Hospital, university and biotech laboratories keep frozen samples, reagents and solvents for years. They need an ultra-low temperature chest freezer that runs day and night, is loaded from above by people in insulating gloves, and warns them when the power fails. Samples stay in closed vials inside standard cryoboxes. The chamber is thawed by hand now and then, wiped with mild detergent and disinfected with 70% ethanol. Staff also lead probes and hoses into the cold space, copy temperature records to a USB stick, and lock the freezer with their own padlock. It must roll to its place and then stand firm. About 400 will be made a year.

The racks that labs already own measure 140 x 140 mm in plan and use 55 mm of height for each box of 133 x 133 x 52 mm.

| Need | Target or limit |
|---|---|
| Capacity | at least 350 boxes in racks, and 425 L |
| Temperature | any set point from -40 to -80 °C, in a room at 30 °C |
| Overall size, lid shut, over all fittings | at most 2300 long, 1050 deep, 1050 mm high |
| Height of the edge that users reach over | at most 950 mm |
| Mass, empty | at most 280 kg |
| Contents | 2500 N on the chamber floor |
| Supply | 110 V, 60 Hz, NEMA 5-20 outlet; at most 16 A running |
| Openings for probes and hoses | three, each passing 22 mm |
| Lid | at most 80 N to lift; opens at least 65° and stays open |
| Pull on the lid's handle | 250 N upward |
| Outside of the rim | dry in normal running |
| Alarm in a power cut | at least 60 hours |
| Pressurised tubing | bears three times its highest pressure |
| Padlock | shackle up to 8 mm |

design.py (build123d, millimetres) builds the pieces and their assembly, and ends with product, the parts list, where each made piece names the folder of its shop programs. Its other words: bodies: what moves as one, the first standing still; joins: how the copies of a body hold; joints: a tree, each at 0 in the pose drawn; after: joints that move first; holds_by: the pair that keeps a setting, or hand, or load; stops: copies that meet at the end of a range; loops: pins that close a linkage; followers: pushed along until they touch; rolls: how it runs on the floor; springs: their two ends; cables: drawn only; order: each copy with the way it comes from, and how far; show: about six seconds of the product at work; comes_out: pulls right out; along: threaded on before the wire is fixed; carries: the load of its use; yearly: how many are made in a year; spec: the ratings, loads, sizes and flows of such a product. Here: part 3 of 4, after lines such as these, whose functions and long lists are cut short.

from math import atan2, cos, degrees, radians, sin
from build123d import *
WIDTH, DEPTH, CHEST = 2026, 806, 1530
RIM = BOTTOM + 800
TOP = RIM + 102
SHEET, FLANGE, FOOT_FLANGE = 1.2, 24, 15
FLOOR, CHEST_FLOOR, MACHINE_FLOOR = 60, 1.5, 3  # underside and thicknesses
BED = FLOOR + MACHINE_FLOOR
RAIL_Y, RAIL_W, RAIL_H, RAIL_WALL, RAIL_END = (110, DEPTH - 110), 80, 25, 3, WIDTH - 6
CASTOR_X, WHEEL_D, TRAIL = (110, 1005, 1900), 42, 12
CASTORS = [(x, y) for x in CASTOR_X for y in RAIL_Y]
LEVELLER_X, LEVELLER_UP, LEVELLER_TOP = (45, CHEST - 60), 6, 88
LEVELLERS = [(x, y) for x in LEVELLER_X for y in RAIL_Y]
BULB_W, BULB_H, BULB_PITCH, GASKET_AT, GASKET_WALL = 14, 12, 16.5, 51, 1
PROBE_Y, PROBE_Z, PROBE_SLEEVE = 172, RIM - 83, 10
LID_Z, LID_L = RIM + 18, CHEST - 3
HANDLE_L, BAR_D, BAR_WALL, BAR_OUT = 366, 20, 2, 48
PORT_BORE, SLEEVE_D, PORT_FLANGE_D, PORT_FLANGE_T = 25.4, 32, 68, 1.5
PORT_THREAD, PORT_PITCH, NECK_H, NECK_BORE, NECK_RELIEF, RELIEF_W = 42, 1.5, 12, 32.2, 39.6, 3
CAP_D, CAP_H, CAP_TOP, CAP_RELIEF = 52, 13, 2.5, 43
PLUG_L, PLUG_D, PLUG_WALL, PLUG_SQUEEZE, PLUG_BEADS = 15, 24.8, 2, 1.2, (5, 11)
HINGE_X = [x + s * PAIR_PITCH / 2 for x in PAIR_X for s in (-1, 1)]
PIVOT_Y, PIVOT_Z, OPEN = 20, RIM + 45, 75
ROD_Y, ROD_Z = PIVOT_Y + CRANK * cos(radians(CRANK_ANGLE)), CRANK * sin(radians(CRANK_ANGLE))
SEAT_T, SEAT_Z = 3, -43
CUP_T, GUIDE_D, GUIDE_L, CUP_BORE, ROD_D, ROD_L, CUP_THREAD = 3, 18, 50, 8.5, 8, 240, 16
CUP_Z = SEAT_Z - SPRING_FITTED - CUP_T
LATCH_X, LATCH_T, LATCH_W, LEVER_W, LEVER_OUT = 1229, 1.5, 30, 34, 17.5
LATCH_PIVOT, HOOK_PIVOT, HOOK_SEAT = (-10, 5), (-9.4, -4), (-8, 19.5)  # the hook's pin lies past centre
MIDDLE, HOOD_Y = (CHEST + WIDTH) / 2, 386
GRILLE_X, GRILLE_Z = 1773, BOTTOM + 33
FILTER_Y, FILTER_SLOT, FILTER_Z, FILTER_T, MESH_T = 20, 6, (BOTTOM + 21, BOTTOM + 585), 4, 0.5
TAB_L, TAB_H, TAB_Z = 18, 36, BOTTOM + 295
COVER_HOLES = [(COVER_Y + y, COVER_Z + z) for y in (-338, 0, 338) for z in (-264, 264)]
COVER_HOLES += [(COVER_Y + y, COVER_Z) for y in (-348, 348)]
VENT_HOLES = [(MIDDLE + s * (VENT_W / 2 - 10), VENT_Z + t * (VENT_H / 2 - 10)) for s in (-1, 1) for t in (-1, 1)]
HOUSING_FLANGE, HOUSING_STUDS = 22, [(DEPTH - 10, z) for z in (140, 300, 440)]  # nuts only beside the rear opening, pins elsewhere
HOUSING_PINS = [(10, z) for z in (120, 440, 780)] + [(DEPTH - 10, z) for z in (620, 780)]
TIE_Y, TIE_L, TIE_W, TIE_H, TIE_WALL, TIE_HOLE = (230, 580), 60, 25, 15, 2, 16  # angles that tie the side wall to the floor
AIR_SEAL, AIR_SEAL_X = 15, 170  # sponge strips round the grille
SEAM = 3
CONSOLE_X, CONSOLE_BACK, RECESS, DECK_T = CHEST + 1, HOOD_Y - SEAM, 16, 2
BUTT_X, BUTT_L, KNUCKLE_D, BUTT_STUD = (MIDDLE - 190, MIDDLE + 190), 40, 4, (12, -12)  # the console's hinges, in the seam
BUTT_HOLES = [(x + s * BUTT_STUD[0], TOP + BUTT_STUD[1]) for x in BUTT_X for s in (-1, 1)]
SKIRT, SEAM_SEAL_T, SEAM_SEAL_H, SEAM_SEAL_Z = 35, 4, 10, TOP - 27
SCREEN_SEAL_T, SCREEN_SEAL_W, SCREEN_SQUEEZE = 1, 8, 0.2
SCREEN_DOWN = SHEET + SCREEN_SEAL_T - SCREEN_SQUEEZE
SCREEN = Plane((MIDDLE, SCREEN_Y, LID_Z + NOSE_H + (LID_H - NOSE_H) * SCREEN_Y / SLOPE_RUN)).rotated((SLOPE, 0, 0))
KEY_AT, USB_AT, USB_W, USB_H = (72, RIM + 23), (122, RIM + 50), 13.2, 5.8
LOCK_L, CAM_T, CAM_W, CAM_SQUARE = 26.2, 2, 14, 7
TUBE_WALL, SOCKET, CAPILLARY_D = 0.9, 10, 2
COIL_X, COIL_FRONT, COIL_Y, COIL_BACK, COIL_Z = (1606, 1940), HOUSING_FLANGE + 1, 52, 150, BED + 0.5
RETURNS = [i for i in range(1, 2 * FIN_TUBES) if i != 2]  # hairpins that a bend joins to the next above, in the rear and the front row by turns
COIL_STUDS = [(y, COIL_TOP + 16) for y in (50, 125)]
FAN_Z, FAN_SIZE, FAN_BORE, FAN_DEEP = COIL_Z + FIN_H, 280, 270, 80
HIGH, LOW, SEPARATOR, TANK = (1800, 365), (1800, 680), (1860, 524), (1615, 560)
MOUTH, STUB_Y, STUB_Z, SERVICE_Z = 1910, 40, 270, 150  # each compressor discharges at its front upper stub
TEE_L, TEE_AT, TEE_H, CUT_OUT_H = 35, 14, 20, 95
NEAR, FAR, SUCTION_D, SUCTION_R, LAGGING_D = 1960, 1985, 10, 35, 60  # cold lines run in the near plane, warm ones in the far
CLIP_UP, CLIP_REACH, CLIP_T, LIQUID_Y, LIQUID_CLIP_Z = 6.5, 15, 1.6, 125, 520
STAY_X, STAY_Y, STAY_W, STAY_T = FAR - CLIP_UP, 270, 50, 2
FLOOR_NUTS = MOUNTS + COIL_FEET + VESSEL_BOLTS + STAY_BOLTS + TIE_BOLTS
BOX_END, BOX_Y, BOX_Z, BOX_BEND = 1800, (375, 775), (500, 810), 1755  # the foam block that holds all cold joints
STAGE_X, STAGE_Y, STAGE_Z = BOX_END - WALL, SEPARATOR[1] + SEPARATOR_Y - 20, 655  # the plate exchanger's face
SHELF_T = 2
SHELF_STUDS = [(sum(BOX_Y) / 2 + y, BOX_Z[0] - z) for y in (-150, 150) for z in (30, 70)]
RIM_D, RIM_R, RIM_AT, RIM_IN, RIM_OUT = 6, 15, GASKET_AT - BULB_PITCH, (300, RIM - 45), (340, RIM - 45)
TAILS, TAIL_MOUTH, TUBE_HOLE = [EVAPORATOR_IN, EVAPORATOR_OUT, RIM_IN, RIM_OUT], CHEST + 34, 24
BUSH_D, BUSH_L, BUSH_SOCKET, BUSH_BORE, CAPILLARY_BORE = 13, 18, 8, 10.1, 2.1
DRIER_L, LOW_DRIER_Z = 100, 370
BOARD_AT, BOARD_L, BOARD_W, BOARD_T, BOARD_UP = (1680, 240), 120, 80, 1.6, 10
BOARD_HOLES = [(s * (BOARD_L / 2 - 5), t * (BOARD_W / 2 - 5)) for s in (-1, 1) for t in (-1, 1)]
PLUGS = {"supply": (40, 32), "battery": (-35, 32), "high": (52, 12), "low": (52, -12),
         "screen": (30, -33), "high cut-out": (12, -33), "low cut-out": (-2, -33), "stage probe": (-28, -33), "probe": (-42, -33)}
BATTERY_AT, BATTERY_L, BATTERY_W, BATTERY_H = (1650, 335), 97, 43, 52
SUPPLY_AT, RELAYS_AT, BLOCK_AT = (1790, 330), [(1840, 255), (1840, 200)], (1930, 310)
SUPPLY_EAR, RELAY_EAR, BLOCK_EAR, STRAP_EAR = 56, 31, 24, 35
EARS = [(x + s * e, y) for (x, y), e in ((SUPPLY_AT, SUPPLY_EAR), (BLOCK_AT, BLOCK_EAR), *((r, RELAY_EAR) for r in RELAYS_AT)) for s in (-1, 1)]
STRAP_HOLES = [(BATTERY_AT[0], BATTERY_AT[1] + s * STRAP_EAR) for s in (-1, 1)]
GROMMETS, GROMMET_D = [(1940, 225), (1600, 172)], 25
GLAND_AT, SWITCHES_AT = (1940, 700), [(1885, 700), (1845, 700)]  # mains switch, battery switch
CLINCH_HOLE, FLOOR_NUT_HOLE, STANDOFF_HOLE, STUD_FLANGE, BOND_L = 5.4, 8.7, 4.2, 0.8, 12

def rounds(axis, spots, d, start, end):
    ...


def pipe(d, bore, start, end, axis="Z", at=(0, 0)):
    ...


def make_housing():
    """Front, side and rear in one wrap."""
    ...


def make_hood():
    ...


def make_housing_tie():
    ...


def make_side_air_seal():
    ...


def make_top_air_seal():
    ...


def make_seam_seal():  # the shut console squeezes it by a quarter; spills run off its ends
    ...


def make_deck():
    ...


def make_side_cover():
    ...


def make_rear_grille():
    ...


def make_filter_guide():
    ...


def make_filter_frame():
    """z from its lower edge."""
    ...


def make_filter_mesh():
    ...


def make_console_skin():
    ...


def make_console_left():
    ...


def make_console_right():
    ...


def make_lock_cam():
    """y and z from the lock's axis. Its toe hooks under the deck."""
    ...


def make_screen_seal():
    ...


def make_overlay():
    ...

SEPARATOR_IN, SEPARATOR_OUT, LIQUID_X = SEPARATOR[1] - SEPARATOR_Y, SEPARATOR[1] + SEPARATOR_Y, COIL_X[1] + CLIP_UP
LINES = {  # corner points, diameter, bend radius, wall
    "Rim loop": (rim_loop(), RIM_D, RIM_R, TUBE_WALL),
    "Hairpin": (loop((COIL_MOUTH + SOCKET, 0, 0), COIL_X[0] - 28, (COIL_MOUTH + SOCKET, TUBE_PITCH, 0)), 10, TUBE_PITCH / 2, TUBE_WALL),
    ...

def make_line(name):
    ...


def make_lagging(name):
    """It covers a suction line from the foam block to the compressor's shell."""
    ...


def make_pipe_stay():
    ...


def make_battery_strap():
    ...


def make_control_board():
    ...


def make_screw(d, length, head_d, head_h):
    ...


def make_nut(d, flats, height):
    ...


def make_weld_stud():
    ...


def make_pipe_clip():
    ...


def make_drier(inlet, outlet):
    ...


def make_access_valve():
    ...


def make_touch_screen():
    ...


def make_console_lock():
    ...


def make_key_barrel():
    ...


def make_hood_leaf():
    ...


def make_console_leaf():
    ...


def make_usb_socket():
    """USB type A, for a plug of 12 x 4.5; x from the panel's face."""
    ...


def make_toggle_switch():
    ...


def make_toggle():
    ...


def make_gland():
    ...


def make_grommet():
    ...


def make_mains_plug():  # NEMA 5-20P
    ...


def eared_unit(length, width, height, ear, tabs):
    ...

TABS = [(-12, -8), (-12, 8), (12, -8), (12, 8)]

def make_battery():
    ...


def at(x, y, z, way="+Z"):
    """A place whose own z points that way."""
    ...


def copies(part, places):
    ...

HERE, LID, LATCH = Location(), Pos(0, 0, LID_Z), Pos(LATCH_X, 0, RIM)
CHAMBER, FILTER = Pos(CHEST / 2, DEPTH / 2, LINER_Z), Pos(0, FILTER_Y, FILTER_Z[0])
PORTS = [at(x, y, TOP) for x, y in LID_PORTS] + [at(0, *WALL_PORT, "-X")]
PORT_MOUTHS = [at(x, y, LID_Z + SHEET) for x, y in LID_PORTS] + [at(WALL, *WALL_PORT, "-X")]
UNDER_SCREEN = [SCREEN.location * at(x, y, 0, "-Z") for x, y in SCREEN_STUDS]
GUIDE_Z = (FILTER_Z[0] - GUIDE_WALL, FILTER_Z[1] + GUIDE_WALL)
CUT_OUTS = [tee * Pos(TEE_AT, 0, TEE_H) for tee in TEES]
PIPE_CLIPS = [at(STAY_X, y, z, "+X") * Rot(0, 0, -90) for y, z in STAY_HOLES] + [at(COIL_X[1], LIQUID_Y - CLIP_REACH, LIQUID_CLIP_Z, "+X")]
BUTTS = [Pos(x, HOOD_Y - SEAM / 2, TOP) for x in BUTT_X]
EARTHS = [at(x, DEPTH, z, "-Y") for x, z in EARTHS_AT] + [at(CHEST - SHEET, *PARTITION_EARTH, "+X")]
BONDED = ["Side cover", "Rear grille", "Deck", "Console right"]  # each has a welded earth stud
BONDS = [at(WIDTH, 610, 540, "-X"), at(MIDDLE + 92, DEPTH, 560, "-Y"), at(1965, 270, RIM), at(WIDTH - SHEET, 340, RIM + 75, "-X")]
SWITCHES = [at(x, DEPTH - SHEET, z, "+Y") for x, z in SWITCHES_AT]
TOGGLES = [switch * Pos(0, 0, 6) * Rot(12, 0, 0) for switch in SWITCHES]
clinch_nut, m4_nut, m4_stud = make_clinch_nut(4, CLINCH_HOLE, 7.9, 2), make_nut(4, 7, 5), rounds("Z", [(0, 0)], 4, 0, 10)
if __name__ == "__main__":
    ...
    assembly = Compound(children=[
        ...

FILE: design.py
        at(TAIL_MOUTH - SOCKET, *RIM_OUT, "+X") * make_drier(RIM_D + 0.2, CAPILLARY_BORE),  # High drier-1
        HERE * make_line("High capillary"),  # High capillary-1
        HERE * make_line("High suction"),  # High suction-1
        HERE * make_line("Low discharge"),  # Low discharge-1
        HERE * make_line("Cooled gas line"),  # Cooled gas line-1
        HERE * make_line("Separator line"),  # Separator line-1
        at(FAR, SEPARATOR_OUT, LOW_DRIER_Z) * make_drier(8.2, 8.2),  # Low drier-1
        HERE * make_line("Hot gas line"),  # Hot gas line-1
        HERE * make_line("Low capillary"),  # Low capillary-1
        HERE * make_line("Low suction"),  # Low suction-1
        HERE * make_lagging("High suction"),  # High lagging-1
        HERE * make_lagging("Low suction"),  # Low lagging-1
        HERE * make_pipe_stay(),  # Pipe stay-1
        *copies(make_pipe_clip(), PIPE_CLIPS),  # Pipe clip
        *copies(clinch_nut, [clip * at(0, 0, -t, "-Z") for clip, t in zip(PIPE_CLIPS, (STAY_T, STAY_T, SHEET))]),  # Clip nut
        *copies(make_screw(4, 8, 8, 3.1), [clip * Pos(0, 0, CLIP_T) for clip in PIPE_CLIPS]),  # Clip screw
        HERE * make_line("Oil return"),  # Oil return-1
        HERE * make_line("Tank line"),  # Tank line-1
        *copies(make_access_valve(), [at(MOUTH, HIGH[1] + y, SERVICE_Z, "+X") for y in (-STUB_Y, STUB_Y)]),  # Access valve

        HERE * make_housing(),  # Housing-1
        HERE * make_hood(),  # Hood-1
        Pos(0, 0, RIM) * make_deck(),  # Deck-1
        *copies(make_filter_guide(), [at(MIDDLE, FILTER_Y, z, way) for z, way in zip(GUIDE_Z, ("+Z", "-Z"))]),  # Filter guide
        *copies(m4_stud, [at(CHEST - SHEET, y, z, "+X") for y, z in HOUSING_STUDS + SHELF_STUDS + COIL_STUDS]),  # Wall stud
        *copies(m4_nut, [at(CHEST + t, y, z, "+X") for spots, t in ((HOUSING_STUDS, SHEET), (SHELF_STUDS, SHELF_T), (COIL_STUDS, SHEET)) for y, z in spots]),  # Wall nut
        *copies(rounds("Z", [(0, 0)], 5, 0, 10), [at(CHEST - SHEET, y, z, "+X") for y, z in HOUSING_PINS]),  # Wall pin
        *copies(make_housing_tie(), [Pos(WIDTH - SHEET, y, BED) * Rot(0, 0, 90) for y in TIE_Y]),  # Housing tie
        *copies(make_side_air_seal(), [Pos(GRILLE_X + s * AIR_SEAL_X, SHEET + AIR_SEAL / 2) for s in (-1, 1)]),  # Side air seal
        Pos(GRILLE_X, SHEET + AIR_SEAL / 2, GUIDE_Z[1] + AIR_SEAL / 2) * make_top_air_seal(),  # Top air seal-1
        Pos(WIDTH, 0) * make_side_cover(),  # Side cover-1
        Pos(0, DEPTH) * make_rear_grille(),  # Rear grille-1
        *copies(clinch_nut, [at(WIDTH - SHEET, y, z, "-X") for y, z in COVER_HOLES] + [at(x, DEPTH - SHEET, z, "-Y") for x, z in VENT_HOLES]),  # Cover nut
        *copies(make_screw(4, 8, 14, 8), [at(WIDTH + SHEET, y, z, "+X") for y, z in COVER_HOLES] + [at(x, DEPTH + SHEET, z, "+Y") for x, z in VENT_HOLES]),  # Cover screw
        FILTER * make_filter_frame(),  # Filter frame-1
        FILTER * Pos(0, -FILTER_T / 2) * make_filter_mesh(),  # Filter mesh-1

        HERE * make_console_skin(),  # Console skin-1
        HERE * make_console_left(),  # Console left-1
        HERE * make_console_right(),  # Console right-1
        *copies(make_hood_leaf(), BUTTS),  # Hood leaf
        *copies(make_console_leaf(), BUTTS),  # Console leaf
        *copies(make_nut(3, 5.5, 4), [at(x, y, z, way) for y, way in ((HOOD_Y + SHEET, "+Y"), (CONSOLE_BACK - SHEET, "-Y")) for x, z in BUTT_HOLES]),  # Leaf nut
        Pos(0, HOOD_Y - SEAM_SEAL_T / 2, SEAM_SEAL_Z) * make_seam_seal(),  # Seam seal-1
        SCREEN.location * make_overlay(),  # Overlay-1
        SCREEN.location * Pos(0, 0, -SHEET - SCREEN_SEAL_T) * make_screen_seal(),  # Screen seal-1
        SCREEN.location * Pos(0, 0, -SCREEN_DOWN) * make_touch_screen(),  # Touch screen-1
        *copies(rounds("Z", [(0, 0)], 3, 0, 8), UNDER_SCREEN),  # Screen stud
        *copies(make_nut(3, 5.5, 2.4), [place * Pos(0, 0, SCREEN_DOWN + 2) for place in UNDER_SCREEN]),  # Screen nut
        at(WIDTH, *KEY_AT, "+X") * make_console_lock(),  # Console lock-1
        at(WIDTH, *KEY_AT, "+X") * make_key_barrel(),  # Key barrel-1
        at(WIDTH - SHEET, *KEY_AT, "-X") * make_nut(19, 22, 3),  # Lock nut-1
        Pos(WIDTH - LOCK_L, *KEY_AT) * make_lock_cam(),  # Lock cam-1
        at(WIDTH - LOCK_L - CAM_T, *KEY_AT, "-X") * make_screw(4, 8, 12, 3),  # Cam screw-1
        Pos(WIDTH, *USB_AT) * make_usb_socket(),  # USB socket-1

        *copies(pipe(STANDOFF_HOLE, 3, 0, BOARD_UP + DECK_T), [Pos(BOARD_AT) * Pos(x, y, RIM - DECK_T) for x, y in BOARD_HOLES]),  # Standoff
        Pos(*BOARD_AT, RIM + BOARD_UP) * make_control_board(),  # Control board-1
        *copies(make_screw(3, 6, 5.6, 2.4), [Pos(BOARD_AT) * Pos(x, y, RIM + BOARD_UP + BOARD_T) for x, y in BOARD_HOLES]),  # Board screw
        Pos(*SUPPLY_AT, RIM) * eared_unit(100, 60, 30, SUPPLY_EAR, TABS),  # Power supply-1
        Pos(*BLOCK_AT, RIM) * eared_unit(36, 30, 20, BLOCK_EAR, TABS),  # Terminal block-1
        *copies(eared_unit(48, 32, 36, RELAY_EAR, TABS), [Pos(x, y, RIM) for x, y in RELAYS_AT]),  # Relay
        Pos(*BATTERY_AT, RIM) * make_battery(),  # Battery-1
        Pos(*BATTERY_AT, RIM) * make_battery_strap(),  # Battery strap-1
        *copies(clinch_nut, [at(x, y, RIM - DECK_T, "-Z") for x, y in EARS + STRAP_HOLES]),  # Deck nut
        *copies(make_screw(4, 8, 8, 3.1), [Pos(x, y, RIM + t) for spots, t in ((EARS, 2), (STRAP_HOLES, SHEET)) for x, y in spots]),  # Deck screw
        *copies(make_grommet(), [Pos(x, y, RIM) for x, y in GROMMETS]),  # Grommet
        at(GLAND_AT[0], DEPTH, GLAND_AT[1], "+Y") * make_gland(),  # Cord gland-1
        at(GLAND_AT[0], DEPTH - SHEET, GLAND_AT[1], "-Y") * make_nut(20, 24, 5),  # Gland nut-1
        SWITCHES[0] * make_toggle_switch(),  # Mains switch-1
        TOGGLES[0] * make_toggle(),  # Toggle-1
        SWITCHES[1] * make_toggle_switch(),  # Battery switch-1
        TOGGLES[1] * make_toggle(),  # Battery toggle-1
        *copies(make_nut(12, 15, 3), [switch * Pos(0, 0, SHEET) for switch in SWITCHES]),  # Switch nut
        *copies(rounds("Z", [(0, 0)], 4, 0, BOND_L), EARTHS),  # Earth stud
        *copies(m4_nut, [stud * Pos(0, 0, SHEET) for stud in EARTHS]),  # Earth nut
        *copies(make_weld_stud(), BONDS),  # Bonding stud
        *copies(m4_nut, [stud * Pos(0, 0, STUD_FLANGE) for stud in BONDS]),  # Bonding nut
        Pos(CHEST, DEPTH + 32) * make_mains_plug(),  # Mains plug-1
    ])


# Wiring: ring lugs, piggyback tabs and all but a metre of the cord are left out

def wire(colour, d, *points, carried=0):
    """The first `carried` points move with the console."""
    q = [Vector(v) for v in points]
    ways = [(b - a).normalized() for a, b in zip(q[:1] + q, q[1:] + q[-1:])]
    return {"d": d, "finish": f"{colour} plastic", "through": [["console" if i < carried else "frame", list(v), list(w)] for i, (v, w) in enumerate(zip(q, ways))]}


def tab(unit, k, height):
    """From a unit's tab straight up."""
    x, y = unit[0] + TABS[k][0], unit[1] + TABS[k][1]
    return [(x, y, RIM + height + 6), (x, y, RIM + 62)]


def pin(plug, k):
    x, y = BOARD_AT[0] + PLUGS[plug][0] + 2.5 * k, BOARD_AT[1] + PLUGS[plug][1]
    return [(x, y, RIM + BOARD_UP + BOARD_T), (x, y, RIM + 45)]


def down(grommet, k):
    """Through the deck, at the k-th place in the grommet."""
    x, y = GROMMETS[grommet][0] + 5 * cos(k * 0.8), GROMMETS[grommet][1] + 5 * sin(k * 0.8)
    return [(x, y, RIM + 25), (x, y, RIM - 25)]


def to_compressor(centre, k):
    x, y = centre[0] - 112, centre[1] + 12 * (k - 1)
    return [(x + 10 + 4 * k, y, 445), (x, y, 300), (x, y, BED + 160)]


def to_fan(k):
    x = GRILLE_X + 15 * (k - 1)
    return [(x, COIL_BACK + FAN_DEEP + 18, 480), (x, COIL_BACK + FAN_DEEP + 18, FAN_Z + 20), (x, COIL_BACK + FAN_DEEP, FAN_Z + 15)]


def drop(k):
    return [(1880, 235, 775 - 4 * k), (1760 + 4 * k, 238, 740), (1720 + 4 * k, 255, 480)]


def signal(plug, k, place):
    """From the machine room up to a plug of the board, well away from the mains."""
    return [(1815, 300 + 2 * place, 700), (1620, 200 + 2 * place, 740), *down(1, 0.75 * place)[::-1], *pin(plug, k)[::-1]]


def from_switch(i, z):
    x, y = SWITCHES_AT[i][0], DEPTH - SHEET - 42
    return [(x, y, SWITCHES_AT[i][1] + z), (x, y - 25, SWITCHES_AT[i][1] + 2 * z)]


def from_cut_out(i, k):
    x, y, z = (CUT_OUTS[i] * Pos(0, 6 * k - 3, CUT_OUT_H)).position
    return [(x, y, z), (x - 10, y, z + 50), (1860 + 4 * i + 2 * k, 330, 470)]


def from_battery(k):
    return [(BATTERY_AT[0] + 76 * k - 38, BATTERY_AT[1] - y, RIM + BATTERY_H + z) for y, z in ((12, 4), (30, 14))]


def slack(x):
    """A loose bight from the console to the deck, at the hinges."""
    return [(x, CONSOLE_BACK - 70, TOP - 12), (x, CONSOLE_BACK - 20, TOP - 20), (x, CONSOLE_BACK - 12, TOP - 60), (x, CONSOLE_BACK - 60, TOP - 55)]


block_tab, supply_tab = (lambda k: tab(BLOCK_AT, k, 20)), (lambda k: tab(SUPPLY_AT, k, 30))
high_tab, low_tab = (lambda k: tab(RELAYS_AT[0], k, 36)), (lambda k: tab(RELAYS_AT[1], k, 36))
INLET = (GLAND_AT[0], DEPTH - 9, GLAND_AT[1])

EARTH, PANELS, MOTORS, PARTITION_BOND, COVER_BOND, GRILLE_BOND, DECK_BOND, CONSOLE_BOND = [tuple((stud * Pos(0, 0, 7)).position) for stud in EARTHS + BONDS]
SCREEN_BACK = [tuple(SCREEN.from_local_coords((x, 30, -SCREEN_DOWN - 20))) for x in (-66, -62, -58, -54, 60)]
CABLES = [
    wire("black", 10, (CHEST, DEPTH + 32, 15), (1800, DEPTH + 35, 30), (1940, DEPTH + 45, 400), (1940, DEPTH + 48, 670), (GLAND_AT[0], DEPTH + 22, GLAND_AT[1]), INLET),
    wire("black", 3, INLET, (1925, 745, 685), *from_switch(0, -10)[::-1]),
    wire("black", 3, *from_switch(0, 10), (1910, 650, 792), (1935, 300, 792), *down(0, 0)[::-1], *block_tab(0)[::-1]),
    wire("white", 3, INLET, (1945, 745, 720), (1945, 650, 792), (1945, 300, 792), *down(0, 1)[::-1], *block_tab(2)[::-1]),
    wire("green", 3, INLET, (1960, 770, 715), EARTH),
    wire("black", 3, *block_tab(0), *high_tab(3)[::-1]),
    wire("black", 3, *block_tab(0), *low_tab(3)[::-1]),
    wire("black", 2, *block_tab(1), *supply_tab(2)[::-1]),
    wire("white", 2, *block_tab(3), *supply_tab(3)[::-1]),
    *[wire(colour, 3, *start, *down(0, 2 + k), *drop(k), *end) for k, (colour, start, end) in enumerate([
        ("black", high_tab(2), to_compressor(HIGH, 0)), ("white", block_tab(2), to_compressor(HIGH, 1)),
        ("black", low_tab(2), to_compressor(LOW, 0)), ("white", block_tab(2), to_compressor(LOW, 1)),
        ("black", high_tab(2), to_fan(0)), ("white", block_tab(3), to_fan(1))])],
    *[wire("green", 3, MOTORS, (1915, 780, 745), (1910, 778, 620), (1850, 775, 450), *end) for end in (to_compressor(HIGH, 2), to_compressor(LOW, 2), [(1780, 300, 450), *to_fan(2)])],
    wire("green", 3, PANELS, (1965, 785, 740), (1900, 790, 600), (1830, 790, 450), (1600, 720, 365), PARTITION_BOND),
    wire("green", 3, PANELS, (1995, 770, 740), (1960, 660, 660), (2000, 610, 560), COVER_BOND),
    wire("green", 3, PANELS, (1965, 770, 745), (1930, 765, 620), (1875, 780, 565), GRILLE_BOND),
    wire("green", 3, CONSOLE_BOND, (1995, 335, RIM + 80), *slack(1985)[1:], (1965, 270, RIM + 30), DECK_BOND, carried=3),
    *[wire(colour, 1.5, *start, *pin(plug, k)[::-1]) for k, colour in enumerate(("red", "blue")) for plug, start in (
        ("supply", supply_tab(k)), ("high", high_tab(k)), ("low", low_tab(k)),
        ("probe", [(CHEST + 12, PROBE_Y + 2 * k - 1, PROBE_Z), (CHEST + 50, PROBE_Y, PROBE_Z + 10), *down(1, 0.75 * k)[::-1]]))],
    *[wire("grey", 1.5, *[(BOX_END + x, STAGE_Y + 2 * k - 1, STAGE_Z) for x in (14, 35)], *signal("stage probe", k, 2 + k)) for k in (0, 1)],
    *[wire("yellow", 1.5, *from_cut_out(i, k), *signal(plug, k, 4 + 2 * i + k)) for i, plug in enumerate(("high cut-out", "low cut-out")) for k in (0, 1)],
    wire("red", 1.5, *from_switch(1, 10), (1830, 560, 765), *signal("battery", 0, 8)),
    wire("red", 1.5, *from_switch(1, -10), (1826, 560, 760), *signal("battery", 0, 9)[:-2], *from_battery(0)[::-1]),
    wire("blue", 1.5, *from_battery(1), *pin("battery", 1)[::-1]),
    *[wire("grey", 1.5, back, (back[0], 165, TOP - 42), *slack(back[0]), *pin("screen", k)[::-1], carried=4) for k, back in enumerate(SCREEN_BACK[:4])],
    wire("black", 4, SCREEN_BACK[4], (1880, 135, RIM + 50), (WIDTH - 50, *USB_AT), (WIDTH - 16, *USB_AT), carried=4)]


# Product

def each(piece, last, first=1):
    return [f"{piece}-{i}" for i in range(first, last + 1)]


def one(*pieces):
    return [f"{piece}-1" for piece in pieces]


def made(material, finish, *names, **more):
    return {name: {"folder": name.lower().replace(" ", "_"), "material": material, "finish": finish, **more} for name in names}


def bought(what, *names, **more):
    return {name: {"bought": what, **more} for name in names}


def thread(male, d, pitch, start, end):
    return [{"male": male, "d": d, "pitch": pitch, "from": [0, 0, start], "to": [0, 0, end]}]


def leaf_studs(side):
    x, z = BUTT_STUD
    return [{"male": True, "d": 3, "pitch": 0.5, "from": [u, side * SEAM / 2, z], "to": [u, side * (SEAM / 2 + 7), z]} for u in (-x, x)]


def to_all(kind, first, others):
    return [[first, other, kind] for other in others]


def in_pairs(kind, firsts, seconds):
    return [[a, b, kind] for a, b in zip(firsts, seconds)]


def chain(kind, *names):
    return in_pairs(kind, names, names[1:])


def put(names, way, travel, **more):
    return {"put": names if isinstance(names, list) else [names], "from": way, "travel": travel, **more}


def start(*names):
    return {"put": list(names)}


def in_place(how, *names):
    return {"put": list(names), "in_place": how}


def clipped(line, i):
    return group(line, start(f"{line}-1"), {"put": [f"Pipe clip-{i}"], "along": f"{line}-1"})


def bond(i, way):
    return put(f"Bonding stud-{i}", way, 20), put(f"Bonding nut-{i}", way, 20)


def group(name, *steps):
    return {"group": name, "steps": list(steps)}


def act(name, joint, grip, place, by, curve):
    return {"act": name, "joint": joint, "from": curve[0][0], "to": curve[-1][0], "grip": f"{grip}-1", "at": list(place), "hold": "Chest floor-1",
            "by": by, "curve": curve, "source": "worked"}


def hinge(name, on, moves, place, axis, **more):
    return {"name": name, "type": "hinge", "on": on, "moves": moves, "at": list(place), "axis": axis, **more}


UP, DOWN, LEFT, RIGHT, FRONT, BACK = [0, 0, 1], [0, 0, -1], [-1, 0, 0], [1, 0, 0], [0, -1, 0], [0, 1, 0]
WHITE, BLACK, BLACK_PLASTIC = "#dcddda paint", "black paint", "black plastic"
BREAKERS, GASKETS = each("Long breaker", 2) + each("Short breaker", 2), each("Long gasket", 2) + each("Short gasket", 2)
SHELL, LINER_SHEETS = one("Front wall", "Back wall", "End wall", "Partition"), one("Liner front", "Liner back", "Liner floor")
LID_SHEETS, AIR_SEALS = one("Lid skin", "Left lid end", "Right lid end"), each("Side air seal", 2) + one("Top air seal")
SLEEVES = each("Lid sleeve", 2) + one("Wall sleeve")
LEVER_OPEN, HOOK_OPEN, CAP_TURNS, FOOT_TURNS = 123, 140, 4.5, LEVELLER_UP / 1.5
UNLATCHED, PORT_BODIES = {"latch": LEVER_OPEN, "hook": HOOK_OPEN}, ("lid", "lid", "frame")
LEVER_TIP, BAR = (LATCH_X, -LEVER_OUT, RIM - 35), (CHEST / 2, -BAR_OUT, LID_Z)
LATCH_LOAD, HINGE_SPRINGS = [one("Latch hook", "Keeper"), one("Long gasket", "Lid panel")], each("Hinge spring", 6)

product = {
    "name": "Ultra-low chest freezer", "yearly": 400,
    "pieces": {
        **made("steel DC01", WHITE, "Front wall", "Back wall", "End wall", "Partition", "Chest floor", "Lid skin", "Left lid end", "Right lid end", "Housing", "Hood", "Deck",
               "Side cover", "Rear grille", "Console skin", "Console left", "Console right"),
        **made("mild steel S235", WHITE, "Base rail", "Machine floor", "Hinge backing", "Latch backing", "Wing backing", "Lid stiffener", "Filter guide", "Housing tie", "Rear buffer"),
        **made("galvanised steel DX51D", "zinc steel", "Condenser frame", "Shelf", "Pipe stay", "Battery strap", "Lock cam"),
        **made("stainless steel 304", "stainless steel", "Liner front", "Liner back", "Liner floor"),
        **made("stainless steel 304", "stainless steel", "Port neck", threads=thread(True, PORT_THREAD, PORT_PITCH, NECK_H, PORT_FLANGE_T + RELIEF_W)),
        **made("phenolic laminate", "#dcddda plastic", "Lid panel", flexible=True),
        **made("foam", "#e6d9a8 plastic", "Cabinet foam", "Lid foam", "Interstage foam"),
        **made("pine", "pine", "Spacer block"),
        **made("foam", "grey plastic", "Seam seal", "Side air seal", "Top air seal"),  # closed-cell EPDM sponge
        **made("rubber EPDM", "black rubber", "Screen seal"),
        **made("PC", "#cfd3d6 plastic", "Long breaker", "Short breaker", "Wall sleeve", "Lid sleeve", "Probe sleeve"),
        **made("silicone", "#43474c plastic", "Long gasket", "Short gasket", tube=BULB_H),  # cold-flexible grade; three hollow bulbs, drawn free, which the lid pinches by 2.8
        **made("silicone", "white plastic", "Port plug", "Cap seal"),
        **made("brass C360", "chrome", "Port cap", threads=thread(False, PORT_THREAD, PORT_PITCH, 0, CAP_H - CAP_TOP - RELIEF_W)),
        **made("aluminium A356", BLACK, "Left bracket", "Right bracket"),
        **made("aluminium 6063-T6", BLACK, "Handle bar"),
        **made("mild steel S235", "zinc steel", "Hinge base", "Stop plate", "Hinge wing"),
        **made("steel C45", "zinc steel", "Pivot pin", "Rod pin"),
        **made("aluminium 6061-T6", "aluminium", "Spring cup", threads=thread(False, ROD_D, 1.25, 0, CUP_THREAD)),
        **made("spring steel", "zinc steel", "Hinge spring"),
        **made("mild steel S235", BLACK, "Latch base", "Latch lever", "Keeper"),
        **made("structural steel S355", BLACK, "Padlock eye", "Latch hook"),
        **made("alloy steel 42CrMo4", "zinc steel", "Hook pin"),
        **made("stainless steel 304", "stainless steel", "Hook spacer"),
        **made("copper", "copper", *LINES),
        **made("brass C360", "brass", "Capillary bush"),
        **made("aluminium 1050-H14", "aluminium", "Fin pack"),
        **made("ABS", BLACK_PLASTIC, "Filter frame"),
        **made("fabric", BLACK_PLASTIC, "Filter mesh"),
        **made("PET", "#e8eef6 plastic", "Overlay"),
        **made("FR4", "green plastic", "Control board"),
        **bought("hermetic low-temperature compressor 110 V 700 W with start gear and thermal protector", "Compressor", material="steel", finish=BLACK, grams=24000),
        **bought("compressor grommet with steel sleeve", "Compressor mount", material="rubber", finish="black rubber"),
        **bought("axial fan 280 x 80 with finger guard, 110 V 70 W", "Fan", "Impeller", material="aluminium", finish=BLACK, grams=1500),
        **bought("oil separator 64 x 205 with float valve", "Oil separator", material="steel", finish=BLACK, grams=900),
        **bought("refrigerant expansion tank 4.7 L with charging valve", "Expansion tank", material="steel", finish=BLACK, grams=2900),
        **bought("brazed plate heat exchanger 192 x 74, 20 plates, 0.22 m2, 45 bar, copper tails", "Plate exchanger", material="stainless steel 316", finish="stainless steel", grams=1400),
        **bought("copper suction accumulator 56 x 165, 0.34 L, 30 bar, for tube 10", "Accumulator", material="copper", finish="copper", grams=450),
        **bought("pressure switch with copper tail 6, opens at 24 bar, closes at 17", "High cut-out", material="brass", finish="brass", grams=60),
        **bought("pressure switch with copper tail 6, opens at 22 bar, closes at 15", "Low cut-out", material="brass", finish="brass", grams=60),
        **bought("copper tee 8 x 8 x 6", "Discharge tee", material="copper", finish="copper"),
        **bought("copper filter-drier 19 x 100, for tube 6 and capillary", "High drier", material="copper", finish="copper", grams=45),
        **bought("copper filter-drier 19 x 100, for tube 8", "Low drier", material="copper", finish="copper", grams=45),
        **bought("refrigerant access valve with copper tail 6", "Access valve", material="copper", finish="brass"),
        **bought("low swivel castor 42, 120 kg, stem M10", "Castor", material="steel", finish="zinc steel", threads=thread(True, 10, 1.5, FLOOR - RAIL_WALL, FLOOR + 12)),
        **bought("low swivel castor 42, 120 kg, stem M10", "Castor wheel", material="PA6", finish=BLACK_PLASTIC),
        **bought("levelling foot M10 x 70, pad 40, 400 kg", "Levelling foot", material="steel", finish="zinc steel", threads=thread(True, 10, 1.5, LEVELLER_UP + 13, LEVELLER_TOP)),
        **bought("flange weld nut M10", "Weld nut", material="mild steel S235", finish=WHITE, threads=thread(False, 10, 1.5, 0, 11)),
        **bought(f"DIN444 LB M8x{ROD_L} eye bolt", "Eye bolt", material="steel", finish="zinc steel", threads=thread(True, ROD_D, 1.25, -15, -ROD_L)),
        **bought("M4 x 8 screw with white plastic head", "Cover screw", material="steel", finish="white plastic", threads=thread(True, 4, 0.7, 0, -8)),
        **bought("7 inch logging touch screen 12 V 4 W", "Touch screen", material="ABS", finish="#6f7676 plastic", grams=450),
        **bought("tubular cam lock 19", "Console lock", material="zinc", finish="chrome", threads=thread(True, 19, 1, 0, -18)),
        **bought("tubular cam lock 19", "Key barrel", material="zinc", finish="chrome", threads=thread(False, 4, 0.7, 0.1 - LOCK_L - CAM_T, 10 - LOCK_L - CAM_T)),
        **bought("panel nut M19 x 1", "Lock nut", material="steel", finish="zinc steel", threads=thread(False, 19, 1, 0, 3)),
        **bought("flange head screw M4 x 8", "Cam screw", material="steel", finish="zinc steel", threads=thread(True, 4, 0.7, 0, -8)),
        **bought("butt hinge 40 with studs M3", "Hood leaf", material="stainless steel 304", finish="blackened steel", threads=leaf_studs(1)),
        **bought("butt hinge 40 with studs M3", "Console leaf", material="stainless steel 304", finish="blackened steel", threads=leaf_studs(-1)),
        **bought("snap-in USB-A socket with lead", "USB socket", material="PA6", finish="chrome"),
        **bought("toggle circuit breaker switch 125 V 20 A", "Mains switch", material="PA6", finish=BLACK_PLASTIC, threads=thread(True, 12, 1, 0, 10)),
        **bought("toggle circuit breaker switch 125 V 20 A", "Toggle", material="brass", finish="chrome"),
        **bought("toggle switch 24 V 6 A", "Battery switch", material="PA6", finish=BLACK_PLASTIC, threads=thread(True, 12, 1, 0, 10)),
        **bought("toggle switch 24 V 6 A", "Battery toggle", material="brass", finish="chrome"),
        **bought("panel nut M12 x 1", "Switch nut", material="steel", finish="zinc steel", threads=thread(False, 12, 1, 0, 3)),
        **bought("cable gland M20 with strain relief", "Cord gland", material="PA6", finish=BLACK_PLASTIC, threads=thread(True, 20, 1.5, 0, -9)),
        **bought("gland lock nut M20", "Gland nut", material="PA6", finish=BLACK_PLASTIC, threads=thread(False, 20, 1.5, 0, 5)),
        **bought("NEMA 5-20P mains plug", "Mains plug", material="PVC", finish=BLACK_PLASTIC),
        **bought("enclosed power supply 110 V to 13.8 V 25 W, fused", "Power supply", material="PC", finish=BLACK_PLASTIC, grams=180),
        **bought("power relay 30 A, coil 12 V", "Relay", material="PBT-GF30", finish=BLACK_PLASTIC, grams=45),
        **bought("two-pole terminal block 25 A", "Terminal block", material="PA6", finish="grey plastic", grams=30),
        **bought("sealed lead battery 12 V 1.3 Ah", "Battery", material="ABS", finish=BLACK_PLASTIC, grams=560),
        **bought("PT1000 probe, stem 6", "Probe", material="stainless steel 304", finish="stainless steel", grams=25),
        **bought("PT1000 probe 6 x 125", "Stage probe", material="stainless steel 304", finish="stainless steel", grams=20),
        **bought("large washer 6.4 x 18 x 1.6", "Mount washer", material="steel", finish="zinc steel"),
        **bought(f"weld stud M4 x {BOND_L}", "Bonding stud", material="mild steel S235", finish="zinc steel", threads=thread(True, 4, 0.7, STUD_FLANGE, BOND_L)),
        **bought("soft copper refrigeration tube 10 x 0.8, EN 12735-1, coil of 30 m", "Evaporator", material="copper", finish="copper"),
        **bought("bead of heat-conducting mastic under aluminium foil tape", "Mastic", material="rubber", finish="aluminium", grams=3000),
        **bought("slit closed-cell pipe insulation 10 x 25, 520 long", "High lagging", material="foam", finish="black rubber", grams=75),
        **bought("slit closed-cell pipe insulation 10 x 25, 480 long", "Low lagging", material="foam", finish="black rubber", grams=70),
        **bought("rubber-lined P-clip for tube 8", "Pipe clip", material="steel", finish="zinc steel"),
        **bought("rubber grommet for a hole of 25", "Grommet", material="rubber", finish="black rubber"),
        **bought("ISO7045 M5x12", "Handle screw"), **bought("ISO7380 M6x10", "Hinge screw"), **bought("ISO7380 M4x8", "Latch screw"),  # with thread lock
        **bought("ISO7045 M3x8", "Keeper screw"), **bought("ISO7045 M3x6", "Board screw"), **bought("ISO7045 M4x10", "Fan screw"), **bought("ISO7045 M4x8", "Deck screw", "Clip screw"),
        **bought("ISO4017 M6x16", "Floor bolt"), **bought("ISO4017 M6x40", "Mount bolt"),  # with thread lock
        **bought("DIN137 M4", "Fan washer"), **bought("ISO4032 M3", "Screen nut"), **bought("CLINCH M6", "Floor nut"),
        **bought("ISO7040 M8", "Spring nut"), **bought("ISO10511 M3", "Leaf nut"), **bought("ISO10511 M4", "Wall nut", "Earth nut", "Bonding nut"),
        **bought("CLINCH M4", "Shroud nut", "Cover nut", "Clip nut", "Deck nut"), **bought("STUD M3x8", "Screen stud"),
        **bought("STUD M4x10", "Wall stud"), **bought(f"STUD M4x{BOND_L}", "Earth stud"), **bought("STUD M5x10", "Wall pin"),
        **bought("STANDOFF M3x12", "Standoff"), **bought("DIN6799 6", "Pin clip"), **bought("DIN6799 3.2", "Hook clip"), **bought("RIVET 4x3.5", "Lever rivet")},
    "bodies": {
        "frame": one("Chest floor"),
        "lid": LID_SHEETS + one("Lid panel", "Lid stiffener", "Lid foam", "Left bracket", "Right bracket", "Handle bar", "Keeper")
        + each("Wing backing", 3) + each("Handle screw", 4) + each("Keeper screw", 2) + each("Hinge wing", 6) + each("Hinge screw", 24, 13) + each("Rod pin", 6)
        + each("Lid sleeve", 2) + each("Port neck", 2),
        **{f"rod {i}": [f"Eye bolt-{i}", f"Spring cup-{i}", f"Spring nut-{i}"] for i in range(1, 7)},
        "lever": one("Latch lever", "Hook pin") + each("Hook clip", 2) + each("Hook spacer", 2), "hook": one("Latch hook"),
        **{f"cap {i}": [f"Port cap-{i}", f"Cap seal-{i}"] for i in (1, 2, 3)}, **{f"plug {i}": [f"Port plug-{i}"] for i in (1, 2, 3)},
        "filter": one("Filter frame", "Filter mesh"),
        "console": one("Console skin", "Console left", "Console right", "Overlay", "Screen seal", "Touch screen", "Console lock", "Lock nut", "USB socket")
        + each("Screen stud", 4) + each("Screen nut", 4) + each("Console leaf", 2) + each("Leaf nut", 8, 5) + ["Bonding stud-4", "Bonding nut-4"],
        "impeller": one("Impeller"), "barrel": one("Key barrel", "Lock cam", "Cam screw"), "toggle": one("Toggle"), "battery toggle": one("Battery toggle"),
        **{f"foot {i}": [foot] for i, foot in enumerate(each("Levelling foot", 4), 1)},
        **{f"wheel {i}": [wheel] for i, wheel in enumerate(each("Castor wheel", 6), 1)}},
    "joins": [
        # TIG and stitch welds of shell, liner, lid, housing and console; the backings are plug welded
        *to_all("weld", "Chest floor-1", SHELL + each("Base rail", 2) + each("Weld nut", 4) + each("Weld nut", 10, 7)),
        *to_all("weld", "Machine floor-1", one("Partition") + each("Base rail", 2) + each("Weld nut", 6, 5)),
        *to_all("weld", "Front wall-1", SHELL[2:] + one("Latch backing")), *to_all("weld", "Back wall-1", SHELL[2:] + each("Hinge backing", 3) + each("Rear buffer", 2)),
        *chain("weld", *LINER_SHEETS, LINER_SHEETS[0]),
        *to_all("weld", "Lid skin-1", one("Lid stiffener") + LID_SHEETS[1:] + each("Wing backing", 3)),
        *to_all("weld", "Housing-1", one("Hood", "Deck") + each("Filter guide", 2) + each("Housing tie", 2)), ["Hood-1", "Deck-1", "weld"],
        *to_all("weld", "Console skin-1", one("Console left", "Console right")),
        *in_pairs("weld", each("Hinge base", 6), each("Stop plate", 6)), ["Latch base-1", "Padlock eye-1", "weld"], *in_pairs("weld", one(*BONDED), each("Bonding stud", 4)),
        # The low capillary is soft soldered along the suction line; all other "solder" is silver brazing with a torch
        ["Low capillary-1", "Low suction-1", "solder"],
        *[[f"Return bend-{k}", f"Hairpin-{i + up}", "solder"] for k, i in enumerate(RETURNS, 1) for up in (0, 1)],
        *chain("solder", *one("Plate exchanger", "Accumulator", "High suction", "Compressor", "Discharge tee", "High discharge"), "Hairpin-12"),
        *chain("solder", "Hairpin-3", *one("Liquid line", "Rim loop", "High drier", "High capillary", "Capillary bush", "Plate exchanger")),
        *chain("solder", "Compressor-2", "Discharge tee-2", *one("Low discharge", "Hairpin")),
        *chain("solder", "Hairpin-2", *one("Cooled gas line", "Oil separator", "Separator line", "Low drier", "Hot gas line", "Plate exchanger"),
               "Capillary bush-2", "Low capillary-1", "Capillary bush-3", "Evaporator-1", "Low suction-1", "Compressor-2"),
        *chain("solder", "Oil separator-1", "Oil return-1", "Compressor-2", "Tank line-1", "Expansion tank-1"),
        *to_all("solder", "Compressor-1", each("Access valve", 2)), *in_pairs("solder", each("Discharge tee", 2), one("High cut-out", "Low cut-out")),
        # The tubes go in loose, and are then expanded into the collars and both tube sheets
        *in_pairs("press", each("Hairpin", 12), ["Fin pack-1"] * 6 + ["Fin pack-2"] * 6), *to_all("crimp", "Condenser frame-1", each("Hairpin", 12)),
        *in_pairs("clamp", each("Pipe clip", 3), one("Low discharge", "Cooled gas line", "Liquid line")),
        # Rigid foam is poured in where it lies, and bonds to all that it meets
        *to_all("overmould", "Cabinet foam-1", SHELL + LINER_SHEETS + BREAKERS + one("Chest floor", "Wall sleeve", "Probe sleeve", "Evaporator", "Mastic", "Rim loop")),
        *to_all("overmould", "Lid foam-1", LID_SHEETS + one("Lid panel") + each("Lid sleeve", 2)),
        *to_all("overmould", "Interstage foam-1", one("Shelf", "Partition", "Plate exchanger", "Accumulator", "High suction", "Hot gas line", "Low suction", "High capillary", "Low capillary")
                + each("Capillary bush", 3) + ["Probe sleeve-2"]),
        *to_all("glue", "Chest floor-1", each("Spacer block", 4)), *to_all("glue", "Liner floor-1", each("Spacer block", 4)),
        *to_all("glue", "Mastic-1", one("Evaporator", "Liner front", "Liner back")),
        # Silicone sealant shuts the foam off from the room: the breaker to both skins, the lid's panel to its flanges
        *in_pairs("glue", BREAKERS, SHELL), *in_pairs("glue", BREAKERS, LINER_SHEETS[:2] * 2), *to_all("glue", "Lid panel-1", LID_SHEETS),
        *[[long, short, "glue"] for frame in (BREAKERS, GASKETS) for long in frame[:2] for short in frame[2:]], *in_pairs("snap", GASKETS, BREAKERS),
        *in_pairs("glue", each("Port neck", 3), SLEEVES), *in_pairs("glue", one("Probe", "Stage probe"), each("Probe sleeve", 2)),
        *in_pairs("glue", one("High lagging", "Low lagging"), one("High suction", "Low suction")), *to_all("glue", "Interstage foam-1", one("High lagging", "Low lagging")),
        *to_all("glue", "Handle bar-1", one("Left bracket", "Right bracket")), ["Filter mesh-1", "Filter frame-1", "glue"],
        *to_all("glue", "Housing-1", AIR_SEALS), ["Seam seal-1", "Hood-1", "glue"],
        *to_all("glue", "Console skin-1", one("Overlay", "Screen seal")), ["USB socket-1", "Console right-1", "snap"],
        # Self-clinching studs, pins, nuts and standoffs
        *to_all("press", "Partition-1", each("Wall stud", 9) + each("Wall pin", 5) + ["Earth stud-4"]), *to_all("press", "Housing-1", each("Cover nut", 12) + each("Earth stud", 3)),
        *to_all("press", "Machine floor-1", each("Floor nut", len(FLOOR_NUTS))), *to_all("press", "Pipe stay-1", each("Clip nut", 2)),
        *to_all("press", "Condenser frame-1", each("Shroud nut", 4) + ["Clip nut-3"]), *to_all("press", "Deck-1", each("Standoff", 4) + each("Deck nut", 10)),
        *to_all("press", "Console skin-1", each("Screen stud", 4))],
    "joints": [
        hinge("latch", "frame", "lever", (LATCH_X, LATCH_PIVOT[0], RIM + LATCH_PIVOT[1]), LEFT, range=[0, LEVER_OPEN], holds_by="hand"),  # shut, the gasket holds it past centre
        hinge("hook", "lever", "hook", (LATCH_X, HOOK_PIVOT[0], RIM + HOOK_PIVOT[1]), RIGHT, range=[0, HOOK_OPEN], holds_by="hand"),
        hinge("lid", "frame", "lid", (CHEST / 2, DEPTH + PIVOT_Y, PIVOT_Z), LEFT, range=[0, OPEN], after=UNLATCHED),
        *[hinge(f"rod {i}", "lid", f"rod {i}", (x, DEPTH + ROD_Y, PIVOT_Z + ROD_Z), RIGHT, range=[0, OPEN + 5]) for i, x in enumerate(HINGE_X, 1)],
        *[{"name": f"cap {i}", "type": "screw", "on": on, "moves": f"cap {i}", "at": list(port.position), "axis": out, "pitch": PORT_PITCH,
           "range": [0, 360 * CAP_TURNS], "comes_out": True} for i, on, port, out in zip((1, 2, 3), PORT_BODIES, PORTS, (UP, UP, LEFT))],
        *[{"name": f"plug {i}", "type": "slide", "on": on, "moves": f"plug {i}", "at": list(mouth.position), "axis": inward, "range": [0, PLUG_L], "comes_out": True,
           "holds_by": [f"Port plug-{i}", SLEEVES[i - 1]], "after": {**UNLATCHED, "lid": OPEN}} for i, on, mouth, inward in zip((1, 2, 3), PORT_BODIES, PORT_MOUTHS, (DOWN, DOWN, RIGHT))],
        {"name": "filter", "type": "slide", "on": "frame", "moves": "filter", "at": [MIDDLE, FILTER_Y, TAB_Z], "axis": RIGHT, "range": [0, WIDTH - CHEST], "comes_out": True},
        hinge("fan", "frame", "impeller", (GRILLE_X, COIL_BACK, FAN_Z), BACK),
        hinge("key", "console", "barrel", (WIDTH, *KEY_AT), LEFT, range=[0, 90], holds_by=one("Console lock", "Key barrel")),
        hinge("console", "frame", "console", (MIDDLE, HOOD_Y - SEAM / 2, TOP), LEFT, range=[0, 180], after={"key": 90}),  # open, it lies on the hood
        hinge("power", "frame", "toggle", TOGGLES[0].position, LEFT, range=[0, 24], holds_by=one("Mains switch", "Toggle")),
        hinge("battery", "frame", "battery toggle", TOGGLES[1].position, LEFT, range=[0, 24], holds_by=one("Battery switch", "Battery toggle")),
        *[{"name": f"foot {i}", "type": "screw", "on": "frame", "moves": f"foot {i}", "at": [x, y, FLOOR], "axis": DOWN, "pitch": 1.5,
           "range": [0, 360 * FOOT_TURNS]} for i, (x, y) in enumerate(LEVELLERS, 1)],  # down to the floor; further turns lift the cabinet by up to 15
        *[hinge(f"wheel {i}", "frame", f"wheel {i}", (x + TRAIL, y, WHEEL_D / 2), BACK) for i, (x, y) in enumerate(CASTORS, 1)]],
    "loops": [{"between": [f"rod {i}", "frame"], "type": "slot", "along": UP, "at": [x, DEPTH + ROD_Y, PIVOT_Z + SEAT_Z + SEAT_T / 2], "axis": RIGHT}
              for i, x in enumerate(HINGE_X, 1)],
    # A finger lays the hook on the keeper; it then leans past upright, and its weight keeps it there until its nose is behind the lip
    "followers": [{"joint": "hook", "between": one("Latch hook", "Keeper", "Lid skin", "Lid panel", "Latch base", "Front wall", "Long breaker", "Long gasket"), "toward": -1}],
    "stops": [{"joint": "lid", "at": OPEN, "between": one("Hinge wing", "Stop plate")}, {"joint": "latch", "at": 0, "between": one("Latch lever", "Padlock eye")},
              {"joint": "latch", "at": LEVER_OPEN, "between": one("Latch lever", "Latch base")}, {"joint": "filter", "at": 0, "between": one("Filter frame", "Housing")},
              {"joint": "console", "at": 0, "between": one("Console right", "Housing")}, {"joint": "console", "at": 180, "between": one("Console skin", "Hood")}],
    "springs": [{"copy": f"Hinge spring-{i}", "from": ["frame", [x, DEPTH + ROD_Y, PIVOT_Z + SEAT_Z]], "to": [f"rod {i}", [x, DEPTH + ROD_Y, PIVOT_Z + CUP_Z + CUP_T]]}
                for i, x in enumerate(HINGE_X, 1)],
    # Each castor also swivels; only its wheel is a joint here
    "rolls": {"along": RIGHT, "wheels": [[f"wheel {i}", wheel] for i, wheel in enumerate(each("Castor wheel", 6), 1)]},
    "cables": CABLES,
    "order": [
        group("front", start("Front wall-1"), put("Latch backing-1", BACK, 40)),
        group("back", start("Back wall-1"), put(each("Hinge backing", 3), FRONT, 40), put(each("Rear buffer", 2), BACK, 40)),
        group("partition", start("Partition-1"), put(each("Wall stud", 9) + each("Wall pin", 5) + ["Earth stud-4"], LEFT, 40), put("Earth nut-4", RIGHT, 20)),
        group("floor", start("Machine floor-1"), put(each("Floor nut", len(FLOOR_NUTS)), DOWN, 20)),
        start("Chest floor-1"), put(each("Base rail", 2), DOWN, 40), put("@partition", RIGHT, 600), put("@floor", RIGHT, 600),
        put(each("Weld nut", 10), UP, 800), put("End wall-1", LEFT, 50), put("@front", FRONT, 50), put("@back", BACK, 50),
        *[put([f"Castor-{i}", f"Castor wheel-{i}"], DOWN, 60) for i in range(1, 7)], put(each("Levelling foot", 4), DOWN, 70),
        put(each("Spacer block", 4), UP, 800),
        group("liner", start("Liner floor-1"), put("Liner front-1", UP, 20), put("Liner back-1", UP, 20), in_place("wound", "Evaporator-1"), in_place("wound", "Mastic-1")),
        *[{"put": [name], "path": [[-59.5, 0, 0], [0, 0, 700]]} for name in ("@liner", "Rim loop-1")],
        put("Wall sleeve-1", LEFT, 130), put("Probe sleeve-1", RIGHT, 130), *[put(name, UP, 60) for name in BREAKERS],
        put("Cabinet foam-1", UP, 30), *[put(name, UP, 30) for name in GASKETS],
        put("Port neck-3", LEFT, 30), put("Port plug-3", RIGHT, 40), put("Probe-1", LEFT, 140),
        group("wall cap", start("Port cap-3"), put("Cap seal-3", RIGHT, 20)), put("@wall cap", LEFT, 30),

        group("condenser", start("Condenser frame-1"), put(each("Shroud nut", 4), FRONT, 130), put("Clip nut-3", LEFT, 20), put(each("Fin pack", 2), FRONT, 60), put(each("Hairpin", 12), LEFT, 380),
              put(each("Return bend", len(RETURNS)), RIGHT, 30), put(one("Fan", "Impeller"), BACK, 40), put(each("Fan washer", 4), BACK, 100), put(each("Fan screw", 4), BACK, 100)),
        {"put": ["@condenser"], "path": [[40, 0, 0], [0, 0, 800]]}, put(each("Wall nut", 9, 8), RIGHT, 20),
        {"put": ["Expansion tank-1"], "path": [[0, 0, 20], [500, 0, 0]]}, put("Oil separator-1", UP, 800),
        group("stay", start("Pipe stay-1"), put(each("Clip nut", 2), LEFT, 20)), put("@stay", UP, 100), put(each("Floor bolt", 8), UP, 30),
        *[step for i in (1, 2) for step in (group(f"compressor {i}", start(f"Compressor-{i}"), put(each("Compressor mount", 4 * i, 4 * i - 3), DOWN, 30)), put(f"@compressor {i}", UP, 800))],
        put(each("Mount washer", 8), UP, 800), put(each("Mount bolt", 8), UP, 800),
        {"put": ["Shelf-1"], "path": [[12, 0, 0], [0, 0, 60], [500, 0, 0]]}, put(each("Wall nut", 7, 4), RIGHT, 20),
        put(each("Access valve", 2) + each("Discharge tee", 2) + one("Oil return", "Tank line"), RIGHT, 350), put(one("High cut-out", "Low cut-out"), UP, 30),
        *[step for i, line in enumerate(("Low discharge", "Cooled gas line", "Liquid line"), 1) for step in (clipped(line, i), put(f"@{line}", RIGHT, 500))],
        put(each("Clip screw", 3), RIGHT, 30), put("High discharge-1", RIGHT, 150),
        group("low side", start("Low suction-1"), put("Low capillary-1", FRONT, 30), put("Capillary bush-3", LEFT, 30)),
        group("high side", start("High capillary-1"), put("High drier-1", LEFT, 40)),
        group("hot gas", start("Low drier-1"), put("Separator line-1", DOWN, 20), put("Hot gas line-1", UP, 20)),
        group("cascade", start("Plate exchanger-1"), put(each("Capillary bush", 2), RIGHT, 20), put("@high side", RIGHT, 200), put("@low side", RIGHT, 200),
              put("Accumulator-1", RIGHT, 30), put("High suction-1", RIGHT, 30), put("@hot gas", RIGHT, 30)),
        # The four tails at the partition are brazed behind a heat shield, with a wet wick on the tube
        put("@cascade", RIGHT, 500), put("Probe sleeve-2", RIGHT, 130), put("Interstage foam-1", UP, 30), put("Stage probe-1", RIGHT, 130),
        in_place("opened", *one("High lagging", "Low lagging")),

        group("console", start("Console skin-1"), put("Console left-1", LEFT, 60), put("Console right-1", RIGHT, 60), *bond(4, LEFT),
              put(each("Screen stud", 4), list(SCREEN.z_dir), 20), put("Overlay-1", list(SCREEN.z_dir), 20),
              *[put(names, list(-SCREEN.z_dir), 100) for names in ("Screen seal-1", "Touch screen-1", each("Screen nut", 4))],
              put(one("Console lock", "Key barrel"), RIGHT, 40), put(one("Lock nut", "USB socket"), LEFT, 40), put("Lock cam-1", LEFT, 20), put("Cam screw-1", LEFT, 20),
              *[put([f"Hood leaf-{i}", f"Console leaf-{i}"], BACK, 20) for i in (1, 2)], put(each("Leaf nut", 8, 5), FRONT, 20)),
        group("housing", start("Housing-1"), put(each("Filter guide", 2), BACK, 100), put(each("Housing tie", 2), LEFT, 50),
              {"put": ["Hood-1"], "path": [[-30, 0, 0], [0, 0, 130]]}, put("Deck-1", UP, 120), *bond(3, UP),
              put(each("Cover nut", 8), LEFT, 20), put(each("Cover nut", 12, 9), FRONT, 20), put(each("Earth stud", 3), BACK, 20), put(each("Earth nut", 3), FRONT, 20),
              put("Cord gland-1", BACK, 20), put("Gland nut-1", FRONT, 20), put(one("Mains switch", "Toggle"), FRONT, 40), put(one("Battery switch", "Battery toggle"), FRONT, 40),
              put(each("Switch nut", 2), BACK, 40), put(each("Standoff", 4) + each("Deck nut", 10), DOWN, 20), put(each("Grommet", 2), UP, 120),
              put(AIR_SEALS, BACK, 50), put("Seam seal-1", FRONT, 20),
              put(one("Control board", "Power supply", "Terminal block", "Battery") + each("Relay", 2), UP, 120), put("Battery strap-1", UP, 120),
              put(each("Board screw", 4) + each("Deck screw", 10), UP, 120),
              {"put": ["@console"], "path": [[0, -12, 0], [0, 0, 120]]}, put(each("Leaf nut", 4), BACK, 20)),
        put("@housing", RIGHT, 520), put(each("Floor bolt", 10, 9), UP, 40),
        *[{"put": [f"Wall nut-{i}"], "path": [[100, 0, 0], [0, 60, 0]]} for i in (1, 2, 3)],
        group("filter", start("Filter frame-1"), put("Filter mesh-1", FRONT, 10)), put("@filter", RIGHT, 520),
        group("cover", start("Side cover-1"), *bond(1, LEFT)), group("grille", start("Rear grille-1"), *bond(2, FRONT)),
        put("@cover", RIGHT, 30), put(each("Cover screw", 8), RIGHT, 30), put("@grille", BACK, 40), put(each("Cover screw", 12, 9), BACK, 40), put("Mains plug-1", BACK, 60),

        *[step for i in range(1, 7) for step in (group(f"base {i}", start(f"Hinge base-{i}"), put(f"Stop plate-{i}", BACK, 50)), put(f"@base {i}", BACK, 60))],
        put(each("Hinge screw", 12), BACK, 70),
        group("lid", start("Lid skin-1"), put("Lid stiffener-1", LEFT, 1300), put(each("Wing backing", 3), FRONT, 30),
              put("Left lid end-1", LEFT, 30), put("Right lid end-1", RIGHT, 30), put("Lid panel-1", DOWN, 20), put(each("Lid sleeve", 2), UP, 110), put("Lid foam-1", UP, 30),
              put(each("Port neck", 2), UP, 20), put(each("Port plug", 2), DOWN, 20),
              *[step for i in (1, 2) for step in (group(f"cap {i}", start(f"Port cap-{i}"), put(f"Cap seal-{i}", DOWN, 20)), put(f"@cap {i}", UP, 20))],
              group("handle", start("Handle bar-1"), put("Left bracket-1", LEFT, 30), put("Right bracket-1", RIGHT, 30)), put("@handle", FRONT, 20),
              put(each("Handle screw", 4), FRONT, 70), put("Keeper-1", FRONT, 70), put(each("Keeper screw", 2), FRONT, 70),
              *[step for i in range(1, 7) for step in (put(f"Hinge wing-{i}", BACK, 30), put(each("Hinge screw", 12 + 2 * i, 11 + 2 * i), BACK, 60),
                                                       put(f"Eye bolt-{i}", BACK, 40), put(f"Rod pin-{i}", LEFT if i % 2 else RIGHT, 50))]),
        put("@lid", UP, 300), put(each("Pivot pin", 6)[::2], LEFT, 60), put(each("Pivot pin", 6)[1::2], RIGHT, 60), put(each("Pin clip", 6), BACK, 50),
        put(each("Hinge spring", 6), DOWN, 210), put(each("Spring cup", 6), DOWN, 140), put(each("Spring nut", 6), DOWN, 80),
        group("latch", group("lever", start("Latch lever-1"), put("Latch hook-1", UP, 30), put(each("Hook spacer", 2), BACK, 20), put("Hook pin-1", RIGHT, 45), put(each("Hook clip", 2), DOWN, 45)),
              start("Latch base-1"), put("Padlock eye-1", FRONT, 30), put("@lever", FRONT, 45), put("Lever rivet-1", LEFT, 15), put("Lever rivet-2", RIGHT, 15)),
        {"put": ["@latch"], "path": [[0, 0, 6], [0, -60, 0]]}, put(each("Latch screw", 2), FRONT, 60)],
    "show": [{"light": True, "move": {"fan": 720}, "seconds": 1}, {"move": {"latch": LEVER_OPEN}, "seconds": 0.6}, {"move": {"hook": HOOK_OPEN}, "seconds": 0.4},
             *[{"move": {**move, "hook": HOOK_OPEN}, "seconds": 1} for move in ({"lid": OPEN}, {"filter": 300}, {"filter": 0}, {"lid": 0})]],
